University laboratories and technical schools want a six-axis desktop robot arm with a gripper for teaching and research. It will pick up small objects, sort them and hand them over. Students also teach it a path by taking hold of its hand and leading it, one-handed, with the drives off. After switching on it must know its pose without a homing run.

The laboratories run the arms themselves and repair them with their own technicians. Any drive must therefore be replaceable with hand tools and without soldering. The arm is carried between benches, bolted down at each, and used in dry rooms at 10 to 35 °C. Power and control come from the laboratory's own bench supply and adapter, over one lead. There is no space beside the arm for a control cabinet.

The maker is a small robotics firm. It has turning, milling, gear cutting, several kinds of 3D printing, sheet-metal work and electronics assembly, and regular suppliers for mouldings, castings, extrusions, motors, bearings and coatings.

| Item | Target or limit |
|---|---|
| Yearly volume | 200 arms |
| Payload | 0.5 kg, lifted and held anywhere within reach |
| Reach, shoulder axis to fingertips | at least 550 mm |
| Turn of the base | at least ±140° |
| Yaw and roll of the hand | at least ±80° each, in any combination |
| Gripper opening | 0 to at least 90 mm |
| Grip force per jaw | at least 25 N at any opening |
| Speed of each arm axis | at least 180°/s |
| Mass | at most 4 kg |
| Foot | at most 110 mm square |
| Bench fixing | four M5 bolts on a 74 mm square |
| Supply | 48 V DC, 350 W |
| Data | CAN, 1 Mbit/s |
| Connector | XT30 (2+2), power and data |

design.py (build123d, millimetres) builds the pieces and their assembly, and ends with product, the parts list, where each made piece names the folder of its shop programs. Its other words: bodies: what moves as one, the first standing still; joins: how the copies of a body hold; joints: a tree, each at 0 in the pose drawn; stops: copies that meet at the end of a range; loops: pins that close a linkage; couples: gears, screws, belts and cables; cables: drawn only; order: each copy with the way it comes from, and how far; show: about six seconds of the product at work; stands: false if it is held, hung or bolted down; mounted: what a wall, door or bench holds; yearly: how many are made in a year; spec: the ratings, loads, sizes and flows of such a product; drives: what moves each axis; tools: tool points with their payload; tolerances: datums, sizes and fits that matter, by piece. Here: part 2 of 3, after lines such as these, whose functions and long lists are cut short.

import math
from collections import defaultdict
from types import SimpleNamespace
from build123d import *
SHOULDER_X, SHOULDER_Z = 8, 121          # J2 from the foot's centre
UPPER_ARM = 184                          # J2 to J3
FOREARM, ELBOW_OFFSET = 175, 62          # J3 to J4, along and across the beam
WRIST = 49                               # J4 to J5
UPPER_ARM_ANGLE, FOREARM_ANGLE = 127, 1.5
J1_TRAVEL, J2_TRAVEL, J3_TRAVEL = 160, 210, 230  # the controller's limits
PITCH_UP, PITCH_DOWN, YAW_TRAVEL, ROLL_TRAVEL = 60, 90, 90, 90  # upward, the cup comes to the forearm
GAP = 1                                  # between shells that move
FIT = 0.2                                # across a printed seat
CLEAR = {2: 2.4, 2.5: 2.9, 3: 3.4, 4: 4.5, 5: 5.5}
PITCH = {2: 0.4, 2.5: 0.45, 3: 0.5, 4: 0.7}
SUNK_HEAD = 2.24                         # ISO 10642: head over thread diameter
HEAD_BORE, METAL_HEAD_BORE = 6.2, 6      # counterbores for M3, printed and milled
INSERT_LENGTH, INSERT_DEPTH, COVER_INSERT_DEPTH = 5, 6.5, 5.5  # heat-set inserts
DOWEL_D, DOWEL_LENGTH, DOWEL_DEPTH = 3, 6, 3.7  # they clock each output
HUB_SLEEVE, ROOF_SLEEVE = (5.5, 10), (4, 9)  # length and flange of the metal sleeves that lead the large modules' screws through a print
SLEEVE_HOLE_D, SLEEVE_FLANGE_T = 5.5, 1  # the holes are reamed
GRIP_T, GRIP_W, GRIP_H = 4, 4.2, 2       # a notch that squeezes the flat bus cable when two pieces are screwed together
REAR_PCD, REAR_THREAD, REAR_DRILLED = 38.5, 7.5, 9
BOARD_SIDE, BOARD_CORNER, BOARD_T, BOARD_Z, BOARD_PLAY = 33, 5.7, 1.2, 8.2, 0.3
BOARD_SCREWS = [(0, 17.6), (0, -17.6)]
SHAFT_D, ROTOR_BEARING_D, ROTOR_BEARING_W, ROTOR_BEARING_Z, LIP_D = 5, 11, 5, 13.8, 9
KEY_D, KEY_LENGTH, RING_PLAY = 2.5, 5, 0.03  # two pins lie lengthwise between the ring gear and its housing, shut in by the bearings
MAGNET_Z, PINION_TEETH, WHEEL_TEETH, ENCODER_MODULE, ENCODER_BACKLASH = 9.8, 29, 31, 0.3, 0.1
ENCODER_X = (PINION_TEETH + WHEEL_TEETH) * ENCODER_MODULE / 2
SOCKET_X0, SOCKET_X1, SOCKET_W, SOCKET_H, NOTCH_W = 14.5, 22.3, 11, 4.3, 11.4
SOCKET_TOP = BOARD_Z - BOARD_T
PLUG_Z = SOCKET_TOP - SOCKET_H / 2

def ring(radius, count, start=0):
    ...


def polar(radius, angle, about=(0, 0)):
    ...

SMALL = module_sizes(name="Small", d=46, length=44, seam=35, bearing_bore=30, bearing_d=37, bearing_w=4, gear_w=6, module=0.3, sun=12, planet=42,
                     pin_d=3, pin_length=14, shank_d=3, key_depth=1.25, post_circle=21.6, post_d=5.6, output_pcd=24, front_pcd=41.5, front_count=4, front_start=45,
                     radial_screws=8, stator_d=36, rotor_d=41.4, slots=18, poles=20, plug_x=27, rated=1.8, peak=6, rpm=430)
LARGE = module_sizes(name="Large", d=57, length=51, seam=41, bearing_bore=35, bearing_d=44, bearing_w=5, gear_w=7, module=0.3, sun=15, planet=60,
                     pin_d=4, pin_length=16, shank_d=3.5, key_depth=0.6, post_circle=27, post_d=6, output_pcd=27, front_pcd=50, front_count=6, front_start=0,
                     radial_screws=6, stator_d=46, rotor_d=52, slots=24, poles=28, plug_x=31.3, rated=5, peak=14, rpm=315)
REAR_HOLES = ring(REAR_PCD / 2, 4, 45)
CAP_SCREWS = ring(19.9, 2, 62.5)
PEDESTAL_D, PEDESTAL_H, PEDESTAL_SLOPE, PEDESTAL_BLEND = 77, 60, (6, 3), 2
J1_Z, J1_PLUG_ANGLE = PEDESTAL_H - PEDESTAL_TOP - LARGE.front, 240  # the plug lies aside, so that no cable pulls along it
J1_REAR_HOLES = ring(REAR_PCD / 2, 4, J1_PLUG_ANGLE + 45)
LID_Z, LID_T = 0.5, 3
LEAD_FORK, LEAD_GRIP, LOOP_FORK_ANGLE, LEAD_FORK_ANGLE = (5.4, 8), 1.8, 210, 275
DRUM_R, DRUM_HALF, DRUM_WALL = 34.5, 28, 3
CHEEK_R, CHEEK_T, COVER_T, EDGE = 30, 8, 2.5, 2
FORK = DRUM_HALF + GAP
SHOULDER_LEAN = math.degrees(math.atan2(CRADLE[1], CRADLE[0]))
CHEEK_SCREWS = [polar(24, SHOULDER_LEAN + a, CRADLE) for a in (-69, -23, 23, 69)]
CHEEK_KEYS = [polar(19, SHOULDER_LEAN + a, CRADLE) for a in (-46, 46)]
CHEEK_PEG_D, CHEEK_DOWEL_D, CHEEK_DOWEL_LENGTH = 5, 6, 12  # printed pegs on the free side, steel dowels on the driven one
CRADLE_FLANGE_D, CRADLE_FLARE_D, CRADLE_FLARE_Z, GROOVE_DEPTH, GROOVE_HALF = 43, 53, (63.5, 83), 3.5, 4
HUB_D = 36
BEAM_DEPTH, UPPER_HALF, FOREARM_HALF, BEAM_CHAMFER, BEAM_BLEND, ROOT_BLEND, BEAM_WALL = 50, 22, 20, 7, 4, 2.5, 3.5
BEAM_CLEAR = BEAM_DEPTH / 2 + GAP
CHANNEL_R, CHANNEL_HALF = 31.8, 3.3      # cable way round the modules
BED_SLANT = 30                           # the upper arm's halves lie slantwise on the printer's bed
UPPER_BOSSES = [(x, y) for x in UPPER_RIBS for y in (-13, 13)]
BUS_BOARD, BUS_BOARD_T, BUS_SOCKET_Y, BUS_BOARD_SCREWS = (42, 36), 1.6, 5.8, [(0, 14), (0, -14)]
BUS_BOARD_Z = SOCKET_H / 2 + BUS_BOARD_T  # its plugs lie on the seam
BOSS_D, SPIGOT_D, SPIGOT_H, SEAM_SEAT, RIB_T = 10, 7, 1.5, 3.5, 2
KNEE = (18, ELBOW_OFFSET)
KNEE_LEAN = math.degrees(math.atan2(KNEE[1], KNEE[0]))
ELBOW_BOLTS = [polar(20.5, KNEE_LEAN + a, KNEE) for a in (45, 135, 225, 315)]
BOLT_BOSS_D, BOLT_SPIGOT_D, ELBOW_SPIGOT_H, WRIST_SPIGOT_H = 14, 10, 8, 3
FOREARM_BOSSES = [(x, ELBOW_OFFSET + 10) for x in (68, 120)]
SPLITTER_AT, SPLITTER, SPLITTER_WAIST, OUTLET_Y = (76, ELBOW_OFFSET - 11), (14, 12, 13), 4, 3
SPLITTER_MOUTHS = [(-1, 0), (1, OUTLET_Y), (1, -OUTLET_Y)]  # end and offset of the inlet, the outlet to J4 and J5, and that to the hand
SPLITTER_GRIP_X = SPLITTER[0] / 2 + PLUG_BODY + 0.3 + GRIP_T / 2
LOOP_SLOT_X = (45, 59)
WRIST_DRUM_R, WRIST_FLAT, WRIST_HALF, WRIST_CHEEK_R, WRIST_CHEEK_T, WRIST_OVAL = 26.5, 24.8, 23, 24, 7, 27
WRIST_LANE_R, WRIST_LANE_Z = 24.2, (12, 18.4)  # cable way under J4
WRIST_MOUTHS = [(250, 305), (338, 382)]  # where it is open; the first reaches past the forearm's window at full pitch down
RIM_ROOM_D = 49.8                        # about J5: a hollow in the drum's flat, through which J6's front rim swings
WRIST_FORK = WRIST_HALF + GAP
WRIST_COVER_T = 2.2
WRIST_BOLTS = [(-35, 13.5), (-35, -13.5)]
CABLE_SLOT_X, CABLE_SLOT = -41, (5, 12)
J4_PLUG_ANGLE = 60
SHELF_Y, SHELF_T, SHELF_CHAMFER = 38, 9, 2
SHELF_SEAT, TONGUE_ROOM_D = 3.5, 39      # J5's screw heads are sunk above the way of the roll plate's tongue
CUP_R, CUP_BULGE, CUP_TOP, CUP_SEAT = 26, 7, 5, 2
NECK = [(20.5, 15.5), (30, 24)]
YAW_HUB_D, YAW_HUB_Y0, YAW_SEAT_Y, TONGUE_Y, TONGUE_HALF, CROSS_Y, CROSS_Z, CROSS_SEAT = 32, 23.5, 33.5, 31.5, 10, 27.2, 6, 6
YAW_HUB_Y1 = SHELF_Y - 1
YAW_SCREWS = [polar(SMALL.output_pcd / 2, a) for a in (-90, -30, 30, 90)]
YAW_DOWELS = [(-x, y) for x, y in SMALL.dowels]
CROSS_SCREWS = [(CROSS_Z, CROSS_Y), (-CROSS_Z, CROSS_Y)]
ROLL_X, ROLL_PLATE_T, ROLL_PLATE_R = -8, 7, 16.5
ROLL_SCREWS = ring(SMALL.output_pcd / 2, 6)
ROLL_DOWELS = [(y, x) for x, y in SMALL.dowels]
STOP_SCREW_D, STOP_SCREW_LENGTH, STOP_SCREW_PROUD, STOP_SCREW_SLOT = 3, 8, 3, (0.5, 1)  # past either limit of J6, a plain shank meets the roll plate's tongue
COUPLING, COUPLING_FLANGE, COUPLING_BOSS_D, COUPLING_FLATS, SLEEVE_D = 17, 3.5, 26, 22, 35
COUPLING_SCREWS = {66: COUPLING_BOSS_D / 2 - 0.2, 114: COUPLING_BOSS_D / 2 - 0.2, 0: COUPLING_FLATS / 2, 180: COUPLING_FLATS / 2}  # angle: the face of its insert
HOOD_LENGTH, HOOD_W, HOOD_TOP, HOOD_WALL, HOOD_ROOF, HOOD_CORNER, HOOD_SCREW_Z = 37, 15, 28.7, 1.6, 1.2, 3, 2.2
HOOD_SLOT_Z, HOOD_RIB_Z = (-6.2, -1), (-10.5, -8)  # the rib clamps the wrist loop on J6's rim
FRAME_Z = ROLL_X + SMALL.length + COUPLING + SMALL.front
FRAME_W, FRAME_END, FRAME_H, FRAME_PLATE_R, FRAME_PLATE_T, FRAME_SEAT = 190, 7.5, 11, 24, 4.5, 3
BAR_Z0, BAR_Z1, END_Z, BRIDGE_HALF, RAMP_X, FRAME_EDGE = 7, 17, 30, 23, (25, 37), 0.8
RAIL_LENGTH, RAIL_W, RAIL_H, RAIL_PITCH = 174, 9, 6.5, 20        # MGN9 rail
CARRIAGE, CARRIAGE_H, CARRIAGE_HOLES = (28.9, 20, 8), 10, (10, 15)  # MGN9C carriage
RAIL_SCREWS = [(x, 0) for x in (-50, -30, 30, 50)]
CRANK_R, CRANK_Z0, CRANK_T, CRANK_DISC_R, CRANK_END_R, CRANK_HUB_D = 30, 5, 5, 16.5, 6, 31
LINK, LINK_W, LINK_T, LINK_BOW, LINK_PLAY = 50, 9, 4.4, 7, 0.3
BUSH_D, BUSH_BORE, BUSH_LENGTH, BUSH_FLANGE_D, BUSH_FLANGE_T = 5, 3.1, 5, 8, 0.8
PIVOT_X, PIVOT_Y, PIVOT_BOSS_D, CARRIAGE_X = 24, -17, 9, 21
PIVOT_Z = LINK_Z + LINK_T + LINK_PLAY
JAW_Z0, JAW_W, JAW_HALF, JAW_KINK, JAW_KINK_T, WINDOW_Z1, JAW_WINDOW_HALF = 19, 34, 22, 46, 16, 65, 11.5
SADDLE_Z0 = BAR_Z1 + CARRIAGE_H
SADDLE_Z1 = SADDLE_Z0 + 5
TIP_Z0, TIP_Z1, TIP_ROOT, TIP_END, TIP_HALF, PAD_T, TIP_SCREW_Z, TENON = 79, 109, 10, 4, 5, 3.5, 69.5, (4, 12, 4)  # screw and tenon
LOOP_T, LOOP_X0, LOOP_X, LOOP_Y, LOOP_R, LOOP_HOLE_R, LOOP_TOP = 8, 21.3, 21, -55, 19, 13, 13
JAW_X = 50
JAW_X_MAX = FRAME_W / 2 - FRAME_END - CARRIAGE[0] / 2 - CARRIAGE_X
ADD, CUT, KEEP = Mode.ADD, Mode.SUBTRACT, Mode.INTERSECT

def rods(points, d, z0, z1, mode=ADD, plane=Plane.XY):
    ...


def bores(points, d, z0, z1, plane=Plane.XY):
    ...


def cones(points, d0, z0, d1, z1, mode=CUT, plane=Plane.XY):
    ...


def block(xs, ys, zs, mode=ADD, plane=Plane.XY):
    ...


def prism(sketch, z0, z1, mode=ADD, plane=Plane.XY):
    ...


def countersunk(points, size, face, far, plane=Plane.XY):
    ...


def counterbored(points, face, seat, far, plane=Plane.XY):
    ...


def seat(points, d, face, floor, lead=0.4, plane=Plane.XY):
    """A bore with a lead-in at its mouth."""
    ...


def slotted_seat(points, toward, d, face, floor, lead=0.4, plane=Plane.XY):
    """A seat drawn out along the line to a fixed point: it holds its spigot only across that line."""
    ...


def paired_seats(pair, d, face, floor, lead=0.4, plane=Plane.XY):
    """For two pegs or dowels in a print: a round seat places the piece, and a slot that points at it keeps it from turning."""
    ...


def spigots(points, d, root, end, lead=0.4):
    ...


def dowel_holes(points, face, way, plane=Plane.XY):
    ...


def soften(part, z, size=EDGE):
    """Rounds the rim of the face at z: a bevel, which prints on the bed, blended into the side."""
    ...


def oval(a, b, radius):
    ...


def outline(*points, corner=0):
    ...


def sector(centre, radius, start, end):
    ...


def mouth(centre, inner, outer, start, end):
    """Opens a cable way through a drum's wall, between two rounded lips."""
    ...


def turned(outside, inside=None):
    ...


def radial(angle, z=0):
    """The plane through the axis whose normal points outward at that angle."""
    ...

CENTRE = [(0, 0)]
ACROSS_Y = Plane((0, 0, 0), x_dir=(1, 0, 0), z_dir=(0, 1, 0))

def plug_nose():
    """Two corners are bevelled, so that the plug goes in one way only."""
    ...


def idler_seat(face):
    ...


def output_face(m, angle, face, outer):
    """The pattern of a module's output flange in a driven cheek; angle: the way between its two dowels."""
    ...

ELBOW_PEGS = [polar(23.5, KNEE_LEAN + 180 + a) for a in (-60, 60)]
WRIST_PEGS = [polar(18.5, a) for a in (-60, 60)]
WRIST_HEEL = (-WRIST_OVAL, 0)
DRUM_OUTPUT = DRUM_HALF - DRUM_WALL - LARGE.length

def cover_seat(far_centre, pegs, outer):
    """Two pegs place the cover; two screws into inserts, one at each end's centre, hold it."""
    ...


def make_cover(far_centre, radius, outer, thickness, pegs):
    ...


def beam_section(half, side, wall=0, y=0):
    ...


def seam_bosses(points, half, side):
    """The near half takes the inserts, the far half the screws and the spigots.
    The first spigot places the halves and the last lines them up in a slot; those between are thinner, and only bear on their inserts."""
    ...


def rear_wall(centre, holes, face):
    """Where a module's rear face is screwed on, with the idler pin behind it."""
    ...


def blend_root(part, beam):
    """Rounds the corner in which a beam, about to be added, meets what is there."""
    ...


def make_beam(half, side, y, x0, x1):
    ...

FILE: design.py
def bus_board_outline():
    with BuildSketch() as sketch:
        RectangleRounded(*BUS_BOARD, 2)
    return sketch.sketch


def make_bus_board():
    with BuildPart() as part:
        prism(bus_board_outline(), 0, BUS_BOARD_T)
        bores(BUS_BOARD_SCREWS, 3.2, 0, BUS_BOARD_T)
    return part.part


J4 = (FOREARM, ELBOW_OFFSET)
at_j4 = lambda points: [(J4[0] + x, J4[1] + y) for x, y in points]


def knee_outline(wall):
    with BuildSketch() as sketch:
        add(oval((0, 0), KNEE, CHEEK_R - wall))
        Circle(DRUM_R + GAP + wall + (GROOVE_DEPTH if wall else 0), mode=CUT)
        with Locations((0, BEAM_CLEAR + 2 * wall)):
            Rectangle(200, 100, align=(Align.CENTER, Align.MAX), mode=CUT)
        if wall:
            add(outline(*[polar(60, 90 - J3_TRAVEL + 180 + a, polar(BEAM_CLEAR + wall, 90 - J3_TRAVEL + 180)) for a in (90, 180, 270)]), mode=CUT)
        else:
            fillet(sketch.vertices().sort_by(Axis.X)[0], 1)
    return sketch.sketch


def wrist_block_outline(wall):
    with BuildSketch() as sketch:
        with Locations((FOREARM - WRIST_OVAL, ELBOW_OFFSET)):
            Circle(WRIST_CHEEK_R - wall)
        with Locations(J4):
            Circle(WRIST_DRUM_R + GAP + 1.4 * wall, mode=CUT)
        with Locations((FOREARM - WRIST_DRUM_R - GAP - wall, ELBOW_OFFSET)):
            Rectangle(40, 40, align=Align.MIN, mode=CUT)
        with Locations((FOREARM - 19, ELBOW_OFFSET)):
            Rectangle(40, 40, align=(Align.MIN, Align.MAX), mode=CUT)
        if wall:
            with Locations((FOREARM + WRIST_BOLTS[0][0], ELBOW_OFFSET)):
                Rectangle(40, 80, align=(Align.MIN, Align.CENTER), mode=CUT)
    return sketch.sketch


def make_forearm(side):
    """Its origin lies on J3."""
    beam_end, underside = FOREARM - WRIST_OVAL - 9, ELBOW_OFFSET - BEAM_DEPTH / 2
    with BuildPart() as part:
        prism(knee_outline(0), 0, side * FORK)
        blend_root(part, make_beam(FOREARM_HALF, side, ELBOW_OFFSET, KNEE[0], FOREARM - WRIST_DRUM_R - GAP))
        prism(wrist_block_outline(0), 0, side * WRIST_FORK)
        prism(knee_outline(BEAM_WALL), 0, side * (FORK - BEAM_WALL), CUT)
        prism(wrist_block_outline(BEAM_WALL - 0.5), 0, side * (WRIST_FORK - BEAM_WALL), CUT)
        prism(beam_section(FOREARM_HALF, side, BEAM_WALL, ELBOW_OFFSET), KNEE[0] + 12, beam_end, CUT, Plane.YZ)
        for bolts, fork in ((ELBOW_BOLTS, FORK), (at_j4(WRIST_BOLTS), WRIST_FORK)):
            rods(bolts, BOLT_BOSS_D, 0, side * fork)
            bores(bolts, CLEAR[4], 0, side * fork)
        # The elbow's slots point at the middle of their circle: they centre the cheek, and all four flanks carry J3's torque.
        slotted_seat(ELBOW_BOLTS, KNEE, BOLT_SPIGOT_D + FIT, side * FORK, side * (FORK - ELBOW_SPIGOT_H))
        paired_seats(at_j4(WRIST_BOLTS), BOLT_SPIGOT_D + FIT, side * WRIST_FORK, side * (WRIST_FORK - WRIST_SPIGOT_H))
        seam_bosses(FOREARM_BOSSES, FOREARM_HALF, side)
        # A saddle holds the splitter by its waist; a wall behind its plugs keeps them in, and grips their leads.
        (x, y), half, wall = SPLITTER_AT, SPLITTER[1] / 2, side * (FOREARM_HALF - BEAM_WALL + 1)
        block((x - SPLITTER_WAIST / 2, x + SPLITTER_WAIST / 2), (y - half - 2, y + half + 2), (side * 3, wall))
        block((x - SPLITTER_WAIST / 2, x + SPLITTER_WAIST / 2), (y - half + 0.9, y + half - 0.9), (0, side * SPLITTER[2] / 2), CUT)
        for u in (x - SPLITTER_GRIP_X, x + SPLITTER_GRIP_X):
            block((u - GRIP_T / 2, u + GRIP_T / 2), (y - half - 2, y + half + 2), (0, wall))
        for end, v in SPLITTER_MOUTHS:
            u = x + end * SPLITTER_GRIP_X
            block((u - GRIP_T / 2, u + GRIP_T / 2), (y + v - GRIP_H / 2, y + v + GRIP_H / 2), (0, side * GRIP_W / 2), CUT)
        block((-70, 70), (BEAM_CLEAR, -70), (0, side * (UPPER_HALF + GAP)), CUT, Plane.XY.rotated((0, 0, 180 - J3_TRAVEL)))
        bores(CENTRE, 2 * (DRUM_R + GAP + GROOVE_DEPTH), 0, side * CHANNEL_HALF)
        block((20, 45), (BEAM_CLEAR, BEAM_CLEAR + 5.5), (0, side * CHANNEL_HALF), CUT)
        block(LOOP_SLOT_X, (underside, underside + BEAM_WALL + 0.5), (0, side * CHANNEL_HALF), CUT)
        if side > 0:
            bores([J4], 2 * (WRIST_DRUM_R + GAP + 2.3), *WRIST_LANE_Z)
            block((FOREARM - 36, FOREARM - 20), (ELBOW_OFFSET - 7, ELBOW_OFFSET + 5), WRIST_LANE_Z, CUT)
            block((FOREARM + CABLE_SLOT_X - 4, FOREARM + CABLE_SLOT_X + 3), (ELBOW_OFFSET - 6, ELBOW_OFFSET + 6), (10, WRIST_FORK), CUT)
    return part.part


def bolt_spigots(bolts, face, height):
    """They bottom in the forearm's halves, so that the bolts only press them; the near ones hold the inserts, which bear on the seats' floors."""
    end = face - math.copysign(height, face)
    spigots(bolts, BOLT_SPIGOT_D, face, end)
    if face > 0:
        bores(bolts, 5, end, end + INSERT_DEPTH)


def make_elbow_cheek():
    with BuildPart() as part:
        prism(oval((0, 0), KNEE, CHEEK_R), FORK, FORK + CHEEK_T)
        soften(part, FORK + CHEEK_T)
        bolt_spigots(ELBOW_BOLTS, FORK, ELBOW_SPIGOT_H)
        idler_seat(FORK)
    return part.part


def make_elbow_drive_cheek():
    outer = -FORK - CHEEK_T + COVER_T
    with BuildPart() as part:
        prism(oval((0, 0), KNEE, CHEEK_R), outer, -FORK)
        spigots(CENTRE, HUB_D, -FORK, DRUM_OUTPUT)
        bolt_spigots(ELBOW_BOLTS, -FORK, ELBOW_SPIGOT_H)
        countersunk(ELBOW_BOLTS, 4, outer, -FORK + ELBOW_SPIGOT_H)
        output_face(LARGE, KNEE_LEAN, DRUM_OUTPUT, outer)
        cover_seat(KNEE, ELBOW_PEGS, outer)
    return part.part


def make_elbow_cover():
    return make_cover(KNEE, CHEEK_R, -FORK - CHEEK_T, COVER_T, ELBOW_PEGS)


def make_wrist_cheek():
    """Its origin lies on J4."""
    with BuildPart() as part:
        prism(oval((0, 0), WRIST_HEEL, WRIST_CHEEK_R), WRIST_FORK, WRIST_FORK + WRIST_CHEEK_T)
        soften(part, WRIST_FORK + WRIST_CHEEK_T, 1.5)
        bolt_spigots(WRIST_BOLTS, WRIST_FORK, WRIST_SPIGOT_H)
        idler_seat(WRIST_FORK)
        with BuildSketch(Plane.XY.offset(WRIST_FORK)), Locations((CABLE_SLOT_X, 0)):
            RectangleRounded(*CABLE_SLOT, 1)
        extrude(amount=WRIST_CHEEK_T, mode=CUT)
    return part.part


def make_wrist_drive_cheek():
    outer = -WRIST_FORK - WRIST_CHEEK_T + WRIST_COVER_T
    with BuildPart() as part:
        prism(oval((0, 0), WRIST_HEEL, WRIST_CHEEK_R), outer, -WRIST_FORK)
        bolt_spigots(WRIST_BOLTS, -WRIST_FORK, WRIST_SPIGOT_H)
        countersunk(WRIST_BOLTS, 4, outer, -WRIST_FORK + WRIST_SPIGOT_H)
        output_face(SMALL, 0, -WRIST_FORK, outer)
        cover_seat(WRIST_HEEL, WRIST_PEGS, outer)
    return part.part


def make_wrist_cover():
    return make_cover(WRIST_HEEL, WRIST_CHEEK_R, -WRIST_FORK - WRIST_CHEEK_T, WRIST_COVER_T, WRIST_PEGS)


# ================================================================ wrist
J4_REAR_HOLES = ring(REAR_PCD / 2, 4, J4_PLUG_ANGLE + 45)


def make_wrist_bracket():
    """Its origin lies on J4."""
    shelf, underside, floor = Plane((WRIST, 0, 0), x_dir=(1, 0, 0), z_dir=(0, 1, 0)), SHELF_Y - SHELF_T, WRIST_HALF - DRUM_WALL
    rear = WRIST - CUP_BULGE - CUP_R
    with BuildPart() as part:
        prism(oval((0, 0), (-CUP_BULGE, 0), CUP_R), underside, SHELF_Y, ADD, shelf)
        chamfer(part.edges().group_by(Axis.Y)[0], SHELF_CHAMFER)
        rods(CENTRE, 2 * WRIST_DRUM_R, -WRIST_HALF, WRIST_HALF)
        prism(outline((0, 0), *NECK, (NECK[1][0], SHELF_Y), (rear, SHELF_Y), polar(WRIST_DRUM_R - 0.05, 177 - PITCH_UP)), -WRIST_HALF, WRIST_HALF)
        block((WRIST_FLAT, 40), (-15, 15), (-WRIST_HALF, WRIST_HALF), CUT)
        bores(CENTRE, RIM_ROOM_D, -NECK[0][1], NECK[0][1], shelf)
        seat(CENTRE, SMALL.d + 1.5 * FIT, -WRIST_HALF, floor)
        rear_wall((0, 0), J4_REAR_HOLES, floor)
        bores(CENTRE, YAW_HUB_D + 1.2, underside, SHELF_Y, shelf)
        bores(CENTRE, TONGUE_ROOM_D, NECK[1][1], TONGUE_Y + GAP, shelf)
        counterbored(SMALL.front_holes, underside - 3, SHELF_Y - SHELF_SEAT, SHELF_Y, shelf)
        bores([(y, z) for z, y in CROSS_SCREWS], HEAD_BORE, WRIST, WRIST + CUP_R, Plane.YZ)  # lets the roll plate's screws and their driver pass
        # Ways for J4's plug, for the cable that reaches it round the module, and for the one that climbs to J5.
        block((0, SMALL.plug_x + 1.5), (-NOTCH_W / 2 - 0.3, NOTCH_W / 2 + 0.3), (-WRIST_HALF, floor - 2), CUT, Plane.XY.rotated((0, 0, J4_PLUG_ANGLE)))
        prism(sector((0, 0), WRIST_LANE_R + 1.2, WRIST_MOUTHS[0][0], 360 + J4_PLUG_ANGLE), *WRIST_LANE_Z, CUT)
        for angles in WRIST_MOUTHS:
            prism(mouth((0, 0), WRIST_LANE_R + 1.2, WRIST_DRUM_R, *angles), *WRIST_LANE_Z, CUT)
        prism(outline((11, 21), (18, 18), (25, 30), (25, SHELF_Y), (19, SHELF_Y), (11, 28)), -3, 11, CUT)
    return part.part


def make_cup():
    """z = 0 is its rim, on J5."""
    with BuildPart() as part:
        prism(oval((0, 0), (-CUP_BULGE, 0), CUP_R), 0, SMALL.front + CUP_TOP)
        soften(part, SMALL.front + CUP_TOP)
        prism(oval((0, 0), (-CUP_BULGE, 0), SMALL.r + FIT), 0, SMALL.front, CUT)
        chamfer(part.faces().sort_by(Axis.Z)[0].inner_wires()[0].edges(), 0.5)
        counterbored(REAR_HOLES, SMALL.front + CUP_TOP, SMALL.front + CUP_SEAT, SMALL.front)
    return part.part


def yaw_hub_profile():
    return [(YAW_HUB_D / 2, YAW_HUB_Y0, 0.2), (YAW_HUB_D / 2, YAW_HUB_Y1, 0.3)], None


def make_yaw_hub():  # apart from the roll plate, so that a driver reaches both screw circles
    """z runs up J5 from the tool axis."""
    with BuildPart() as part:
        turned(*yaw_hub_profile())
        block((-YAW_HUB_D, ROLL_X), (-YAW_HUB_D, YAW_HUB_D), (YAW_HUB_Y0, TONGUE_Y), CUT)
        bores(YAW_SCREWS, CLEAR[3], YAW_HUB_Y0, YAW_HUB_Y1)
        bores(YAW_SCREWS, METAL_HEAD_BORE, YAW_HUB_Y0, YAW_SEAT_Y)
        bores(YAW_DOWELS, DOWEL_D + 0.05, YAW_HUB_Y1, YAW_HUB_Y1 - DOWEL_DEPTH)
        bores(CROSS_SCREWS, CLEAR[3], ROLL_X, YAW_HUB_D, Plane.YZ)
        bores(CROSS_SCREWS, METAL_HEAD_BORE, CROSS_SEAT, YAW_HUB_D, Plane.YZ)
    return part.part


def roll_plate_outline():
    with BuildSketch() as sketch:
        Circle(ROLL_PLATE_R)
        Rectangle(2 * TONGUE_HALF, TONGUE_Y, align=(Align.CENTER, Align.MIN))
        fillet([v for v in sketch.vertices() if 5 < v.Y < TONGUE_Y - 1], 6)
        fillet(sketch.vertices().group_by(Axis.Y)[-1], 2)
    return sketch.sketch


def make_roll_plate():
    """z = 0 lies against J6's output."""
    with BuildPart() as part:
        prism(roll_plate_outline(), -ROLL_PLATE_T, 0)
        bores(ROLL_SCREWS, CLEAR[3], -ROLL_PLATE_T, 0)
        bores(ROLL_DOWELS, DOWEL_D + 0.05, -ROLL_PLATE_T, 0)
        bores(CROSS_SCREWS, 3, -ROLL_PLATE_T, 0)
    return part.part


# ================================================================ hand
def coupling_boss(play):
    with BuildSketch() as sketch:
        Circle(COUPLING_BOSS_D / 2 + play)
        Rectangle(COUPLING_FLATS + 2 * play, 2 * COUPLING_BOSS_D, mode=KEEP)
    return sketch.sketch


def make_coupling_boss():
    """z = 0 lies against J6's rear cap."""
    with BuildPart() as part:
        turned([(SMALL.r, 0, 0.4), (SMALL.r, COUPLING_FLANGE, 0.4)])
        prism(coupling_boss(0), COUPLING_FLANGE, COUPLING - COUPLING_FLANGE - FIT)
        chamfer(part.edges().group_by(Axis.Z)[-1], 0.5)
        bores(REAR_HOLES, CLEAR[3], 0, COUPLING_FLANGE)
        for angle, face in COUPLING_SCREWS.items():
            bores(CENTRE, 4, face - INSERT_DEPTH, COUPLING_BOSS_D / 2, radial(angle, COUPLING / 2))
    return part.part


def make_coupling_sleeve():
    root = COUPLING - COUPLING_FLANGE
    with BuildPart() as part:
        turned([(SLEEVE_D / 2, COUPLING_FLANGE), (SLEEVE_D / 2, root), (SMALL.r, root, 0.4), (SMALL.r, COUPLING, 0.4)])
        prism(coupling_boss(FIT / 2), COUPLING_FLANGE, root, CUT)
        bores(REAR_HOLES, HEAD_BORE, COUPLING_FLANGE, root)
        bores(REAR_HOLES, CLEAR[3], root, COUPLING)
        for angle, face in COUPLING_SCREWS.items():
            countersunk(CENTRE, 3, SLEEVE_D / 2, face - 1, radial(angle, COUPLING / 2))
        bores(CENTRE, 3, COUPLING_BOSS_D / 2 - 1, SLEEVE_D, radial(90, COUPLING / 2 + HOOD_SCREW_Z))
    return part.part


def make_plug_hood():
    """z = 0 is the middle of the coupling."""
    end, half = HOOD_LENGTH / 2, HOOD_W / 2
    with BuildPart() as part:
        block((-half, half), (20, HOOD_TOP), (-end, end))
        fillet(part.edges().filter_by(Axis.Y), HOOD_CORNER)
        fillet(part.edges().group_by(Axis.Y)[-1], 1)
        with BuildSketch(ACROSS_Y.offset(20)):
            RectangleRounded(HOOD_W - 2 * HOOD_WALL, HOOD_LENGTH - 2 * HOOD_WALL, HOOD_CORNER - HOOD_WALL)
        extrude(amount=HOOD_TOP - HOOD_ROOF - 20, mode=CUT)
        bores(CENTRE, SMALL.d + 0.1, -end, end)
        block((-GRIP_W / 2 - 0.5, GRIP_W / 2 + 0.5), (SMALL.r + LEAD_GRIP, HOOD_TOP - 1), HOOD_RIB_Z)
        rods([(0, -HOOD_SCREW_Z)], 5.2, SLEEVE_D / 2, HOOD_TOP - 1, plane=ACROSS_Y)
        countersunk([(0, -HOOD_SCREW_Z)], 2, HOOD_TOP, SLEEVE_D / 2, ACROSS_Y)
        block((-NOTCH_W / 2, NOTCH_W / 2), (HOOD_TOP - HOOD_ROOF, HOOD_TOP), HOOD_SLOT_Z, CUT)
    return part.part


def side_view(*points):
    """An outline of (x, z) points, for extruding along y."""
    return outline(*[(x, -z) for x, z in points])

def make_gripper_frame():
    """z = 0 lies against the front of the gripper's module."""
    end, half = FRAME_W / 2, FRAME_H / 2
    arm = [(BRIDGE_HALF - 2, 0), (RAMP_X[0], 0), (RAMP_X[1], BAR_Z0), (end, BAR_Z0), (end, END_Z), (end - FRAME_END, END_Z), (end - FRAME_END, BAR_Z1), (BRIDGE_HALF, BAR_Z1), (BRIDGE_HALF, FRAME_PLATE_T), (BRIDGE_HALF - 2, FRAME_PLATE_T)]
    with BuildPart() as part:
        for way in (1, -1):
            prism(side_view(*[(way * x, z) for x, z in arm]), -half, half, ADD, ACROSS_Y)
        fillet([e for e in part.edges().filter_by(Axis.Y) if abs(e.center().X) > end - 0.1 and e.center().Z < BAR_Z1], 4)
        fillet([e for e in part.edges().filter_by(Axis.Y) if e.center().Z > END_Z - 0.1], 1.5)
        chamfer([e for face in part.faces().filter_by(Plane.XZ) for e in face.edges() if abs(e.center().X) > RAMP_X[0]], FRAME_EDGE)
        rods(CENTRE, 2 * FRAME_PLATE_R, 0, FRAME_PLATE_T)
        prism(outline((-30, -half), (-20, -13), (20, -13), (30, -half), (30, half), (20, 13), (-20, 13), (-30, half)), 0, FRAME_PLATE_T)
        for way in (1, -1):
            prism(side_view((way * RAMP_X[0], 0), (way * RAMP_X[1], 0), (way * RAMP_X[1], BAR_Z0)), -15, 15, CUT, ACROSS_Y)
        seat(CENTRE, SMALL.head_d + 1, 0, FRAME_PLATE_T)
        bores(SMALL.front_holes, CLEAR[3], 0, FRAME_PLATE_T)
        for x, y in SMALL.front_holes:
            prism(oval((x, y), (1.3 * x, 1.3 * y), HEAD_BORE / 2), FRAME_SEAT, FRAME_PLATE_T, CUT)
        bores(RAIL_SCREWS, 4, BAR_Z1, BAR_Z1 - INSERT_DEPTH)
    return part.part


def crank_angle(jaw_x):
    """How far the crank's pin stands from the line of the rail when a gripping face is jaw_x from the axis."""
    reach = math.hypot(jaw_x + PIVOT_X, PIVOT_Y)
    return math.degrees(math.atan2(-PIVOT_Y, jaw_x + PIVOT_X) + math.acos((CRANK_R ** 2 + reach ** 2 - LINK ** 2) / (2 * CRANK_R * reach)))


CRANK_ANGLE = crank_angle(JAW_X)
CRANK_PINS = ring(CRANK_R, 2)


def make_crank():
    top = CRANK_Z0 + CRANK_T
    with BuildPart() as part:
        with BuildSketch(Plane.XY.offset(CRANK_Z0)) as sketch:
            Circle(CRANK_DISC_R)
            SlotCenterToCenter(2 * CRANK_R, 2 * CRANK_END_R)
            fillet([v for v in sketch.vertices() if abs(v.X) < CRANK_R - 1 and abs(v.Y) > 1], 6)
        extrude(amount=CRANK_T)
        spigots(CENTRE, CRANK_HUB_D, CRANK_Z0, 1)
        countersunk(ROLL_SCREWS, 3, top, 1)
        dowel_holes(ROLL_DOWELS, 1, 1)
        bores(CRANK_PINS, 3.2, CRANK_Z0, top)
    return part.part


def make_link():
    with BuildPart() as part:
        with BuildSketch():
            with BuildLine() as path:
                ThreePointArc((0, 0), (LINK / 2, -LINK_BOW), (LINK, 0))
            SlotArc(path.edges()[0], LINK_W)
            with Locations((0, 0), (LINK, 0)):
                Circle(LINK_W / 2 + 1)
        extrude(amount=LINK_T)
        bores([(0, 0), (LINK, 0)], BUSH_D + FIT, 0, LINK_T)
    return part.part


def bush_profile():
    return ([(BUSH_FLANGE_D / 2, -BUSH_FLANGE_T), (BUSH_FLANGE_D / 2, 0), (BUSH_D / 2, 0), (BUSH_D / 2, BUSH_LENGTH, 0.3)], [(BUSH_BORE / 2, -BUSH_FLANGE_T), (BUSH_BORE / 2, BUSH_LENGTH)])


def make_pivot_bush():
    with BuildPart() as part:
        turned(*bush_profile())
    return part.part


def finger_taper():
    """The outline that jaw and tip share, seen along the rail."""
    side = [(JAW_HALF - 3, JAW_Z0), (JAW_HALF, JAW_Z0 + 3), (JAW_HALF, JAW_KINK), (TIP_HALF, TIP_Z1)]
    prism(outline(*side, *[(-y, z) for y, z in side[::-1]]), -1, JAW_W + 1, KEEP, Plane.YZ)


CARRIAGE_SCREWS = [(CARRIAGE_X + u * CARRIAGE_HOLES[0] / 2, v * CARRIAGE_HOLES[1] / 2) for u in (-1, 1) for v in (-1, 1)]


def make_jaw():
    """x = 0 is its gripping face."""
    with BuildPart() as part:
        prism(side_view((0, JAW_Z0), (JAW_W, JAW_Z0), (JAW_W, SADDLE_Z1), (21, SADDLE_Z1), (19.8, SADDLE_Z1 + 3), (JAW_KINK_T, JAW_KINK), (TIP_ROOT, TIP_Z0),
                        (PAD_T, TIP_Z0), (PAD_T, WINDOW_Z1), (0, WINDOW_Z1)), -JAW_HALF, JAW_HALF, ADD, ACROSS_Y)
        finger_taper()
        block((0, JAW_W), (-CARRIAGE[1] / 2 - FIT / 2, CARRIAGE[1] / 2 + FIT / 2), (JAW_Z0, SADDLE_Z0), CUT)
        with BuildSketch(Plane.YZ), Locations((0, SADDLE_Z1)):
            RectangleRounded(2 * JAW_WINDOW_HALF, WINDOW_Z1 - SADDLE_Z1 - 2, 1, align=(Align.CENTER, Align.MIN))
        extrude(amount=JAW_W, mode=CUT)
        rods([(PIVOT_X, PIVOT_Y)], PIVOT_BOSS_D, PIVOT_Z, JAW_Z0 + 3)
        bores([(PIVOT_X, PIVOT_Y)], 4, PIVOT_Z, PIVOT_Z + INSERT_DEPTH)
        bores(CARRIAGE_SCREWS, CLEAR[3], SADDLE_Z0, SADDLE_Z1)
        block((PAD_T, PAD_T + TENON[0] + FIT), (-TENON[1] / 2 - FIT / 2, TENON[1] / 2 + FIT / 2), (TIP_Z0 - TENON[2] - FIT, TIP_Z0), CUT)
        bores([(0, TIP_SCREW_Z)], 4, PAD_T, PAD_T + INSERT_LENGTH + 1, Plane.YZ)
    return part.part


def make_finger_tip():
    with BuildPart() as part:
        prism(side_view((0, WINDOW_Z1 + FIT), (PAD_T, WINDOW_Z1 + FIT), (PAD_T, TIP_Z0), (TIP_ROOT, TIP_Z0), (TIP_END, TIP_Z1), (0, TIP_Z1)), -JAW_HALF, JAW_HALF, ADD, ACROSS_Y)
        finger_taper()
        block((PAD_T, PAD_T + TENON[0]), (-TENON[1] / 2, TENON[1] / 2), (TIP_Z0 - TENON[2], TIP_Z0))
        countersunk([(0, TIP_SCREW_Z)], 3, 0, PAD_T, Plane.YZ)
    return part.part


def make_finger_loop():
    """Turned over, it serves the other jaw."""
    edge = LOOP_X + LOOP_R - 2
    with BuildPart() as part:
        with BuildSketch() as sketch:
            add(outline((LOOP_X0, LOOP_TOP), (edge, LOOP_TOP), (edge, LOOP_Y), (LOOP_X - 11, LOOP_Y), (LOOP_X - 11, -JAW_HALF - 4), (LOOP_X0, -JAW_HALF - 1)))
            with Locations((LOOP_X, LOOP_Y)):
                Circle(LOOP_R)
            fillet(sketch.vertices().group_by(Axis.Y)[-1], 2)
            with Locations((LOOP_X, LOOP_Y)):
                Circle(LOOP_HOLE_R, mode=CUT)
        extrude(amount=LOOP_T)
        for face, way in ((0, 1), (LOOP_T, -1)):
            cones([(LOOP_X, LOOP_Y)], 2 * LOOP_HOLE_R + 2, face, 2 * LOOP_HOLE_R, face + way)
        bores(CARRIAGE_SCREWS[2:], CLEAR[3], 0, LOOP_T)
    return part.part


# ================================================================ other bought pieces
def make_rail():
    holes = [(RAIL_PITCH * (k - 3.5), 0) for k in range(8)]
    with BuildPart() as part:
        block((-RAIL_LENGTH / 2, RAIL_LENGTH / 2), (-RAIL_W / 2, RAIL_W / 2), (0, RAIL_H))
        for way in (1, -1):
            block((-RAIL_LENGTH / 2, RAIL_LENGTH / 2), (way * (RAIL_W / 2 - 0.7), way * RAIL_W), (3.8, 5.4), CUT)
        bores(holes, 3.5, 0, RAIL_H)
        bores(holes, 6, RAIL_H - 3.5, RAIL_H)
    return part.part


def make_carriage():
    length, width, height = CARRIAGE
    with BuildPart() as part:
        block((-length / 2, length / 2), (-width / 2, width / 2), (CARRIAGE_H - height, CARRIAGE_H))
        block((-length, length), (-RAIL_W / 2 - 0.05, RAIL_W / 2 + 0.05), (0, RAIL_H + 0.05), CUT)
        for way in (1, -1):
            block((-length / 2, length / 2), (way * (RAIL_W / 2 - 0.6), way * (RAIL_W / 2 + 1)), (3.85, 5.35))
            seal_screws, end = [(y, CARRIAGE_H / 2 + 1) for y in (-7.3, 7.3)], way * length / 2
            bores(seal_screws, 3.6, end, end - way, Plane.YZ)
            cones(seal_screws, 3, end - way, 2.2, end - way * 0.1, ADD, Plane.YZ)
        bores([(x - CARRIAGE_X, y) for x, y in CARRIAGE_SCREWS], 3, CARRIAGE_H, CARRIAGE_H - 3.6)
    return part.part


def splitter_socket(end, y):
    """The frame in which a bus plug stands upright in one of the splitter's mouths."""
    return Pos(end * SPLITTER[0] / 2, y) * Rot(0, 0, 90 - 90 * end) * Rot(90, 0, 0) * Pos(-SOCKET_X1, 0, -PLUG_Z)


def make_bus_splitter():
    length, width, height = SPLITTER
    with BuildPart() as part:
        Box(length, width, height)
        with Locations((0, width / 2), (0, -width / 2)):
            Box(SPLITTER_WAIST + FIT, 2, height, mode=CUT)
        for end, y in SPLITTER_MOUTHS:
            prism(plug_nose(), SOCKET_X1 - 4.5, SOCKET_X1, CUT, Plane(splitter_socket(end, y) * Plane.YZ.location))
    return part.part


def make_supply_plug():
    """XT30 (2+2): two power and two bus contacts."""
    with BuildPart() as part:
        prism(outline((-2.6, -7.5), (2.6, -7.5), (2.6, 6), (1.1, 7.5), (-1.1, 7.5), (-2.6, 6)), 0, 11)
        bores([(0, -4.2), (0, 0.8)], 3.2, 5, 11)
        block((-1.4, 1.4), (4, 5.8), (6, 11), CUT)
    return part.part


HEADS = {"ISO4762": {2: (3.8, 2), 3: (5.5, 3)}, "ISO7380": {3: (5.7, 1.65)}}
KEYS = {"ISO4762": {2: 1.5, 3: 2.5}, "ISO7380": {3: 2}, "ISO10642": {2: 1.3, 2.5: 1.5, 3: 2, 4: 2.5}}


def make_screw(standard, size, length):
    r, tip = size / 2, [(0.38 * size, -length), (size / 2, 0.12 * size - length)]
    with BuildPart() as part:
        if standard == "ISO10642":
            top = 0
            turned([*tip, (r, r - SUNK_HEAD * r), (SUNK_HEAD * r, 0)])
        else:
            head, top = HEADS[standard][size]
            crown = [(head / 2, top, 0.1 * size)] if standard == "ISO4762" else [(head / 2, 0.25), (0.45 * head, 0.66), (0.34 * head, 1.25), (0.21 * head, top)]
            turned([*tip, (r, 0), (head / 2, 0), *crown])
        with BuildSketch(Plane.XY.offset(top)):
            RegularPolygon(KEYS[standard][size] / 2, 6, major_radius=False)
        extrude(amount=-(0.55 if standard == "ISO4762" else 0.4) * size, mode=CUT)
    return part.part


def make_stop_screw():
    """z = 0 is where its thread runs out, and locks it in its hole."""
    r, (width, depth) = STOP_SCREW_D / 2, STOP_SCREW_SLOT
    with BuildPart() as part:
        turned([(r, STOP_SCREW_PROUD - STOP_SCREW_LENGTH, 0.4), (r, STOP_SCREW_PROUD, 0.4)])
        block((-STOP_SCREW_D, STOP_SCREW_D), (-width / 2, width / 2), (STOP_SCREW_PROUD - depth, STOP_SCREW_PROUD), CUT)
    return part.part


def make_insert(size, length):
    with BuildPart() as part:
        rods(CENTRE, size + 1, -length, 0)
        bores(CENTRE, size, -length, 0)
    return part.part


def make_dowel(d, length):
    with BuildPart() as part:
        turned([(d / 2, 0, 0.3), (d / 2, length, 0.3)])
    return part.part


def make_lock_nut():
    with BuildPart() as part:
        with BuildSketch():
            RegularPolygon(2.75, 6, major_radius=False)
        extrude(amount=2.4)
        cones(CENTRE, 5.2, 2.4, 4.4, 4, ADD)
        bores(CENTRE, 3, 0, 4)
    return part.part


# ================================================================ putting it together
BLACK, ORANGE, ANODISED = "#1d1d1f plastic", "#ee7a35 plastic", "#1a1a1c anodised"
pieces, places, bodies, joins, joints, couples, drives, cables = {}, defaultdict(list), defaultdict(list), [], [], [], [], []
FLIP, WORLD = Rot(180, 0, 0), Location()


def made(material, finish, *names):
    for name in names:
        pieces[name] = {"folder": name.lower().replace(" ", "_"), "material": material, "finish": finish}


def bought(name, what, **more):
    pieces[name] = {"bought": what, **more}


def point(frame, *at):
    return [round(v, 4) for v in (frame * Pos(*at)).position]


def way(frame, *along):
    return [round(v, 6) for v in ((frame * Pos(*along)).position - frame.position).normalized()]


def put(name, body, *spots):
    """Places copies of a piece on a body, and gives their names."""
    names = [f"{name}-{len(places[name]) + k + 1}" for k in range(len(spots))]
    places[name] += spots
    bodies[body] += names
    return names


def on(frame, points, z, side=1):
    """Places for fasteners whose heads look along side * z."""
    return [frame * Pos(x, y, z) * (FLIP if side < 0 else WORLD) for x, y in points]


def step(names, frame=None, side=1, travel=30):
    return {"put": names, "from": way(frame, 0, 0, side), "travel": travel} if frame else {"put": names}


def screw(name, body, frame, points, z, side=1):
    return step(put(name, body, *on(frame, points, z, side)), frame, side, SCREWS[name][2] + 1)


def join(names, other, how):
    joins.extend([name, other[0], how] for name in names)


def inserts(name, body, host, frame, points, z, side=1):
    names = put(name, body, *on(frame, points, z, side))
    join(names, host, "press")  # set in hot, and held by their knurl
    return step(names, frame, side, 8)


def group(name, steps, frame, side, travel):
    return [{"group": name, "steps": steps}, step(["@" + name], frame, side, travel)]


def bearing(name, frame, outer_body, housing, inner_body):
    outer, inner = put(f"{name} outer ring", outer_body, frame), put(f"{name} inner ring", inner_body, frame)
    join(outer, housing, "press")
    return outer + inner


def hinge(name, parent, child, frame, side, travel=None):
    joints.append({"name": name, "type": "hinge", "on": parent, "moves": child, "at": point(frame, 0, 0, 0), "axis": way(frame, 0, 0, side), **({"range": travel} if travel else {})})


def plug_into(name, body, socket, frame):
    plug = put(name, body, frame)
    join(plug, socket, "press")  # held by its contacts' friction, and by a wall behind it once its link is closed
    return step(plug, frame * radial(0).location, 1, 6)


def module(axis, m, frame, case, output, sense, turn=0, plugged=True):
    """One joint module. sense: +1 if its output turns about its own z, relative to its case, as the axis' value rises. Gives the steps that build it."""
    size, rotor, counter, out = m.name, f"{axis} rotor", f"{axis} encoder wheel", frame * Rot(0, 0, turn)
    shell = put(f"{size} motor case", case, frame)
    shaft, bell, sun = put(f"{size} rotor shaft", rotor, frame), put(f"{size} rotor", rotor, frame), put(f"{size} sun gear", rotor, frame * Rot(0, 0, turn * m.ratio))
    stator, pinion = put(f"{size} stator", case, frame), put("Encoder pinion", rotor, frame)
    rotor_bearings = [bearing("Rotor bearing", frame * Pos(0, 0, ROTOR_BEARING_Z + k * ROTOR_BEARING_W), case, shell, rotor) for k in range(2)]
    stud, wheel = put("Encoder stud", case, frame * Pos(ENCODER_X, 0)), put("Encoder wheel", counter, frame * Pos(ENCODER_X, 0))
    board, socket, phases = put("Driver board", case, frame * Pos(0, 0, BOARD_Z) * FLIP), put("Bus socket", case, frame), put("Phase socket", case, frame)
    cap, pad = put(f"{size} rear cap", case, frame), put("Thermal pad", case, frame)
    housing, annulus = put(f"{size} gear housing", case, frame), put(f"{size} ring gear", case, frame)
    keys = put("Ring gear pin", case, *on(frame, m.keys, m.key_z - KEY_LENGTH))
    flange, carrier = put(f"{size} output flange", output, out), put(f"{size} carrier plate", output, out)
    front, rear = (bearing(f"{size} output bearing", frame * Pos(0, 0, z), case, housing, output) for z in (m.gear_z1, m.spigot_z))
    pins = put(f"{size} planet pin", output, *on(out, m.pins, m.length - 1.5 - m.pin_length))
    dowels = put("Output dowel", output, *on(out, m.dowels, m.length - DOWEL_LENGTH / 2))
    # Retaining compound takes up the play of the ring gear and its pins. The gear room is greased, and shut by the bearings' seals.
    for names, other, how in ((stator, shell, "glue"), (bell + sun + pinion + [b[1] for b in rotor_bearings], shaft, "press"), (stud, shell, "press"), (socket + phases, board, "solder"),
                              (pad, cap, "glue"), (annulus + keys, housing, "glue"), (pins + dowels + front[1:], flange, "press"), (rear[1:], carrier, "press")):
        join(names, other, how)
    hinge(rotor, case, rotor, frame, 1)
    hinge(counter, case, counter, frame * Pos(ENCODER_X, 0, MAGNET_Z), 1)
    planets, planet_steps, spin = [], [], -m.annulus / m.planet
    for k, place in enumerate(on(out, m.pins, 0)):
        body = f"{axis} planet {k + 1}"
        planet, bush = put(f"{size} planet gear", body, place * Rot(0, 0, turn * spin + 180 / m.planet)), put(f"{size} planet bush", body, place)
        join(bush, planet, "press")
        hinge(body, output, body, place * Pos(0, 0, m.gear_z0 + m.gear_w / 2), 1)
        couples.append({"follows": body, "drive": axis, "ratio": sense * spin, "between": planet + annulus, "planet": True})
        planets += planet
        planet_steps += group(body, [step(planet), step(bush, frame, -1, 10)], frame, -1, 20)
    couples.append({"follows": rotor, "drive": axis, "ratio": sense * m.ratio, "between": sun + planets[:1], "planet": True})
    couples.append({"follows": counter, "drive": rotor, "ratio": -PINION_TEETH / WHEEL_TEETH, "between": wheel + pinion})
    # Speed is that at no load; rated torque is that of the bare module in free air.
    # Thermistors in the winding and at the bridge lower the current as they warm, so that the case stays under 60 C in its print.
    drives.append({"joint": axis, "by": stator + bell, "rated": m.rated, "peak": m.peak, "speed": 6 * m.rpm, "brake": False})
    gearbox = [step(housing), step(front, frame, -1), step(annulus, frame, -1), step(keys, frame, -1, 15),
               *group(f"{axis} flange", [step(flange), step(pins + dowels, frame)], frame, 1, 30),
               *planet_steps, step(rear, frame, -1), step(carrier, frame, -1), screw("Screw M2.5x10 countersunk", output, out, m.posts, m.carrier_z, -1)]
    steps = [step(shell), *[step(b, frame, 1, 40) for b in rotor_bearings], step(stator, frame, 1, 40),
             *group(f"{axis} rotor set", [step(shaft), step(bell, frame), step(sun, frame)], frame, 1, 40),
             step(pinion, frame, -1), *group(f"{axis} counter", [step(stud), step(wheel, frame, 1, 6)], frame, -1, 15),
             *group(f"{axis} driver", [step(board), step(socket, frame, -1), step(phases, frame)], frame, -1, 20), screw("Screw M2x4", case, frame, BOARD_SCREWS, SOCKET_TOP, -1),
             *group(f"{axis} cap", [step(cap), step(pad, frame)], frame, -1, 20), screw("Screw M2x6 countersunk", case, frame, CAP_SCREWS, 0, -1),
             *group(f"{axis} gearbox", gearbox, frame, 1, 25),
             *[screw("Case screw", case, frame * radial(a, m.radial_z).location, CENTRE, m.r) for a in m.radial_angles]]
    plug_in = plug_into(f"{size} bus plug", case, socket, frame)
    return steps + [plug_in] if plugged else (steps, plug_in)


made("PETG", BLACK, "Pedestal", "Base lid", "Upper arm near half", "Upper arm far half", "Wrist bracket", "Coupling boss", "Coupling sleeve", "Finger tip")
made("PA12", BLACK, "Plug hood")
made("PETG", ORANGE, "Shoulder cradle", "Shoulder cheek", "Shoulder drive cheek", "Shoulder cover", "Forearm near half", "Forearm far half", "Elbow cheek", "Elbow drive cheek",
     "Elbow cover", "Wrist cheek", "Wrist drive cheek", "Wrist cover", "Motor cup", "Gripper frame", "Crank", "Curved link", "Jaw", "Finger loop")
made("aluminium 6061-T6", ANODISED, "Yaw hub", "Roll plate", "Roof sleeve",
     *[f"{m.name} {name}" for m in (SMALL, LARGE) for name in ("motor case", "gear housing", "output flange", "carrier plate", "rear cap")])
made("aluminium 6061-T6", "aluminium", "Idler pin", "Hub sleeve")
made("stainless steel 303", "stainless steel", "Small rotor shaft", "Large rotor shaft")
made("case-hardening steel 16MnCr5", "steel", "Small sun gear", "Large sun gear", "Small planet gear", "Large planet gear")
made("alloy steel 42CrMo4", "steel", "Small ring gear", "Large ring gear")
made("phosphor bronze", "bronze", "Small planet bush", "Large planet bush")
made("brass C360", "brass", "Pivot bush", "Encoder stud")
made("FR4", "green plastic", "Driver board", "Bus board")

for m, number, grams in ((SMALL, 6706, (46, 27, 3, 4.5)), (LARGE, 6707, (70, 38, 6, 9))):
    motor = f"frameless outer-rotor motor 48 V, {m.slots} slots, {m.poles} poles, {m.peak / m.ratio:.2f} N m peak, with thermistor and terminal pins"
    race = f"thin-section ball bearing {number}-2RS C3 {m.bearing_bore}x{m.bearing_d}x{m.bearing_w}"
    for (name, what, finish), mass in zip((("stator", motor, "copper"), ("rotor", motor, "steel"), ("output bearing inner ring", race, "steel"), ("output bearing outer ring", race, "steel")), grams):
        bought(f"{m.name} {name}", what, finish=finish, material="steel", grams=mass)
    bought(f"{m.name} planet pin", f"ISO2338 {m.pin_d}x{m.pin_length}")
    bought(f"{m.name} bus plug", f"keyed bus plug 2+2 pole 60 V 15 A, {m.plug_x - SOCKET_X1:.0f} mm body", finish="black plastic", material="PA6", grams=1.5)
for name, teeth, magnet in (("Encoder pinion", PINION_TEETH, "disc"), ("Encoder wheel", WHEEL_TEETH, "ring")):
    bought(name, f"encoder gear, module {ENCODER_MODULE}, {teeth} teeth, with a diametral {magnet} magnet", finish="white plastic", material="acetal (POM)", grams=0.4)
for part_name in ("inner ring", "outer ring"):
    bought(f"Rotor bearing {part_name}", "BEARING 685")
    bought(f"Idler bearing {part_name}", "BEARING 6800")
bought("Bus socket", "keyed bus socket 2+2 pole 60 V 15 A, right-angle", finish="black plastic", material="PA6", grams=1.2)
bought("Phase socket", "pin socket 3+2 pole 60 V 15 A, upright", finish="black plastic", material="PA6", grams=0.4)
bought("Thermal pad", "self-adhesive silicone thermal pad 3 W/mK, 12 x 8 x 4", finish="grey rubber", material="silicone", grams=1)
bought("Bus splitter", "moulded bus splitter with three sockets 2+2 pole, 60 V 15 A", finish="black plastic", material="PA6", grams=4)
bought("Supply plug", "XT30 (2+2) plug 60 V 15 A", finish="#f08a3c plastic", material="PA6", grams=2)
bought("Guide rail", f"miniature linear guide MGN9C x {RAIL_LENGTH}", finish="stainless steel", material="steel", grams=64)
bought("Carriage", pieces["Guide rail"]["bought"], finish="stainless steel", material="steel", grams=16,
       threads=[{"male": False, "d": 3, "pitch": 0.5, "from": [x - CARRIAGE_X, y, CARRIAGE_H], "to": [x - CARRIAGE_X, y, CARRIAGE_H - 3.6]} for x, y in CARRIAGE_SCREWS])
bought("Output dowel", f"ISO2338 {DOWEL_D}x{DOWEL_LENGTH}")
bought("Ring gear pin", f"ISO2338 {KEY_D}x{KEY_LENGTH}")
bought("Cheek dowel", f"ISO2338 {CHEEK_DOWEL_D}x{CHEEK_DOWEL_LENGTH}")
bought("Lock nut", "ISO10511 M3")
bought("Stop screw", f"slotted headless screw with shank, DIN 427 M{STOP_SCREW_D}x{STOP_SCREW_LENGTH}", finish="blackened steel", material="steel", grams=0.4,
       threads=[{"male": True, "d": STOP_SCREW_D, "pitch": PITCH[STOP_SCREW_D], "from": [0, 0, 0], "to": [0, 0, STOP_SCREW_PROUD - STOP_SCREW_LENGTH]}])
INSERTS = {"Insert M2": (2, 4), "Insert M3": (3, INSERT_LENGTH), "Insert M4": (4, INSERT_LENGTH)}
for name, (size, length) in INSERTS.items():
    bought(name, f"INSERT M{size}x{length}")
# Screws in aluminium and steel go in with medium threadlocker, which no join names
BRIGHT_SCREWS = {"Case screw": ("ISO10642", 2, 4), "Coupling screw": ("ISO10642", 3, 10)}
SCREWS = dict(BRIGHT_SCREWS)
for standard, head, sizes in (("ISO4762", "", ((2, 4), (3, 8), (3, 10), (3, 12), (3, 20))), ("ISO7380", " button", ((3, 8), (3, 10), (3, 12), (3, 16))),
                              ("ISO10642", " countersunk", ((2, 6), (2, 14), (2.5, 10), (3, 8), (3, 10), (3, 12), (3, 14), (4, 55), (4, 60)))):
    SCREWS.update({f"Screw M{size}x{length}{head}": (standard, size, length) for size, length in sizes})
for name, (standard, size, length) in SCREWS.items():
    bought(name, f"{standard} M{size}x{length}", finish="stainless steel" if name in BRIGHT_SCREWS else "blackened steel")

SHOULDER = Pos(SHOULDER_X, 0, SHOULDER_Z) * Rot(90, 0, 0)
UPPER = SHOULDER * Rot(0, 0, UPPER_ARM_ANGLE)
UPPER_SHELL = UPPER * Rot(0, 0, -BED_SLANT)
ELBOW = UPPER * Pos(UPPER_ARM, 0) * Rot(0, 0, FOREARM_ANGLE - UPPER_ARM_ANGLE)
PITCHING = ELBOW * Pos(*J4)
YAWING = PITCHING * Pos(WRIST, 0) * Rot(-90, 0, 0)
TOOL = PITCHING * Pos(WRIST, 0) * Rot(0, 90, 0)
COUPLED = TOOL * Pos(0, 0, ROLL_X + SMALL.length)
HAND = TOOL * Pos(0, 0, FRAME_Z)
DRUM_FLOOR, WRIST_FLOOR = DRUM_HALF - DRUM_WALL, WRIST_HALF - DRUM_WALL
AT_J1 = Pos(0, 0, J1_Z) * Rot(0, 0, J1_PLUG_ANGLE)
AT_J2 = UPPER * Pos(0, 0, DRUM_FLOOR) * FLIP
AT_J3 = UPPER * Pos(UPPER_ARM, 0, DRUM_FLOOR) * Rot(0, 0, 180) * FLIP
AT_J4 = PITCHING * Pos(0, 0, WRIST_FLOOR) * Rot(0, 0, J4_PLUG_ANGLE) * FLIP
AT_J5 = YAWING * Pos(0, 0, SHELF_Y + SMALL.front) * Rot(0, 0, 180) * FLIP
AT_J6 = COUPLED * Rot(0, 0, 90) * FLIP
AT_GRIP = COUPLED * Pos(0, 0, COUPLING) * Rot(0, 0, 90)
CRANKED = HAND * Rot(0, 0, -CRANK_ANGLE)

RAISED, OPENED = 180 - UPPER_ARM_ANGLE, 180 - UPPER_ARM_ANGLE + FOREARM_ANGLE  # J2 and J3 from the folded rest pose
GRIP_SHUT, GRIP_OPEN = CRANK_ANGLE - crank_angle(0), CRANK_ANGLE - crank_angle(JAW_X_MAX)
hinge("J1", "base", "shoulder", Pos(0, 0, J1_Z + LARGE.length), 1, [-J1_TRAVEL, J1_TRAVEL])
hinge("J2", "shoulder", "upper arm", SHOULDER, -1, [-RAISED, J2_TRAVEL - RAISED])
hinge("J3", "upper arm", "forearm", ELBOW, -1, [OPENED - J3_TRAVEL, OPENED])
hinge("J4", "forearm", "wrist", PITCHING, -1, [-PITCH_UP, PITCH_DOWN])
hinge("J5", "wrist", "roll bracket", YAWING * Pos(0, 0, YAW_HUB_Y1), 1, [-YAW_TRAVEL, YAW_TRAVEL])
hinge("J6", "roll bracket", "hand", TOOL * Pos(0, 0, ROLL_X), 1, [-ROLL_TRAVEL, ROLL_TRAVEL])
hinge("grip", "hand", "crank", HAND, 1, [GRIP_SHUT, GRIP_OPEN])


def idler(frame, floor, inner_body, host, outer_body, cheek):
    """The free side of a fork: a pin in the drum's wall and a bearing in the cheek. Gives the step for each."""
    pin = put("Idler pin", inner_body, frame * Pos(0, 0, floor))
    rings = bearing("Idler bearing", frame * Pos(0, 0, floor + DRUM_WALL + GAP), outer_body, cheek, inner_body)
    join(pin, host, "press")
    return step(pin, frame, -1, 60), step(rings, frame, -1, 10)


def cover(name, body, cheek, frame, far_centre, seat_z, thickness):
    ends = [(0, 0), far_centre]
    return [inserts("Insert M2", body, cheek, frame, ends, seat_z, -1), step(put(name, body, frame), frame, -1, 10),
            screw("Screw M2x6 countersunk", body, frame, ends, seat_z - thickness, -1)]


def sleeves(name, body, host, frame, points, z, travel=10):
    names = put(name, body, *on(frame, points, z))
    join(names, host, "press")
    return step(names, frame, 1, travel)


# Pedestal and cradle
pedestal, cradle = put("Pedestal", "base", WORLD), put("Shoulder cradle", "shoulder", SHOULDER)
SLEEVE_TOP = LARGE.length + HUB_SLEEVE[0] + SLEEVE_FLANGE_T
order = [step(pedestal), sleeves("Roof sleeve", "base", pedestal, AT_J1, LARGE.front_holes, LARGE.front),
         *group("J1 module", module("J1", LARGE, AT_J1, "base", "shoulder", 1, 180 - J1_PLUG_ANGLE), WORLD, -1, 65),
         screw("Screw M3x10", "base", WORLD, LARGE.front_holes, PEDESTAL_H),
         step(put("Base lid", "base", WORLD), WORLD, -1), screw("Screw M3x12 countersunk", "base", WORLD, J1_REAR_HOLES, LID_Z, -1),
         *group("cradle", [step(cradle), *[inserts("Insert M3", "shoulder", cradle, SHOULDER, CHEEK_SCREWS, side * FORK, side) for side in (1, -1)],
                           sleeves("Hub sleeve", "shoulder", cradle, AT_J1, LARGE.output_holes, LARGE.length, 45)], WORLD, 1, 30),
         {**screw("Screw M3x12", "shoulder", AT_J1, LARGE.output_holes, SLEEVE_TOP), "travel": 45}]

# Upper arm between the shoulder's cheeks
upper_near, shoulder_cheek, elbow_cheek = put("Upper arm near half", "upper arm", UPPER_SHELL), put("Shoulder cheek", "shoulder", SHOULDER), put("Elbow cheek", "forearm", ELBOW)
j2_pin, j2_bearing = idler(SHOULDER, DRUM_FLOOR, "upper arm", upper_near, "shoulder", shoulder_cheek)
j3_pin, j3_bearing = idler(ELBOW, DRUM_FLOOR, "upper arm", upper_near, "forearm", elbow_cheek)
shoulder_drive, SHOULDER_OUTSIDE = put("Shoulder drive cheek", "shoulder", SHOULDER), FORK + CHEEK_T - COVER_T
J2_TURN, J3_TURN = UPPER_ARM_ANGLE - SHOULDER_LEAN, UPPER_ARM_ANGLE + 180 - FOREARM_ANGLE - KNEE_LEAN
J2_OUTPUT, J3_OUTPUT, MIDWAY = AT_J2 * Rot(0, 0, J2_TURN), AT_J3 * Rot(0, 0, J3_TURN), UPPER * Pos(UPPER_ARM / 2, 0)
bus_board = put("Bus board", "upper arm", MIDWAY * Pos(0, 0, BUS_BOARD_Z) * FLIP)
BUS_SOCKETS = [MIDWAY * Rot(0, 0, a) * Pos(0, y, -PLUG_Z) for a in (0, 180) for y in (-BUS_SOCKET_Y, BUS_SOCKET_Y)]
bus_sockets, cheek_dowels = put("Bus socket", "upper arm", *BUS_SOCKETS), put("Cheek dowel", "shoulder", *on(SHOULDER, CHEEK_KEYS, -SHOULDER_OUTSIDE))
join(bus_sockets, bus_board, "solder")
join(cheek_dowels, shoulder_drive, "press")
upper_arm = [step(upper_near), inserts("Insert M3", "upper arm", upper_near, UPPER, UPPER_BOSSES, SPIGOT_H, -1),
             inserts("Insert M3", "upper arm", upper_near, MIDWAY, BUS_BOARD_SCREWS, BUS_BOARD_Z, -1), j2_pin, j3_pin,
             *group("bus board", [step(bus_board), step(bus_sockets, UPPER, -1, 10)], UPPER, -1, 15),
             screw("Screw M3x8", "upper arm", MIDWAY, BUS_BOARD_SCREWS, BUS_BOARD_Z - BUS_BOARD_T, -1),
             *group("J2 module", module("J2", LARGE, AT_J2, "upper arm", "shoulder", -1, J2_TURN), UPPER, -1, 35),
             *group("J3 module", module("J3", LARGE, AT_J3, "upper arm", "forearm", 1, J3_TURN), UPPER, -1, 35),
             *[screw("Screw M3x10 countersunk", "upper arm", frame, REAR_HOLES, -DRUM_WALL, -1) for frame in (AT_J2, AT_J3)],
             *[plug_into("Small bus plug", "upper arm", [socket], frame) for socket, frame in zip(bus_sockets, BUS_SOCKETS)],
             step(put("Upper arm far half", "upper arm", UPPER_SHELL), UPPER, -1, 35),
             *[screw("Screw M3x8 countersunk", "upper arm", frame, LARGE.front_holes, LARGE.front + DRUM_WALL) for frame in (AT_J2, AT_J3)],
             {**screw("Screw M3x10", "upper arm", UPPER, UPPER_BOSSES, -SEAM_SEAT, -1), "travel": 32},
             *group("shoulder drive cheek", [step(shoulder_drive), sleeves("Hub sleeve", "shoulder", shoulder_drive, J2_OUTPUT, LARGE.output_holes, LARGE.length),
                                             step(cheek_dowels, SHOULDER, 1, 15)], SHOULDER, -1, 15),
             screw("Screw M3x12 button", "shoulder", J2_OUTPUT, LARGE.output_holes, SLEEVE_TOP)]
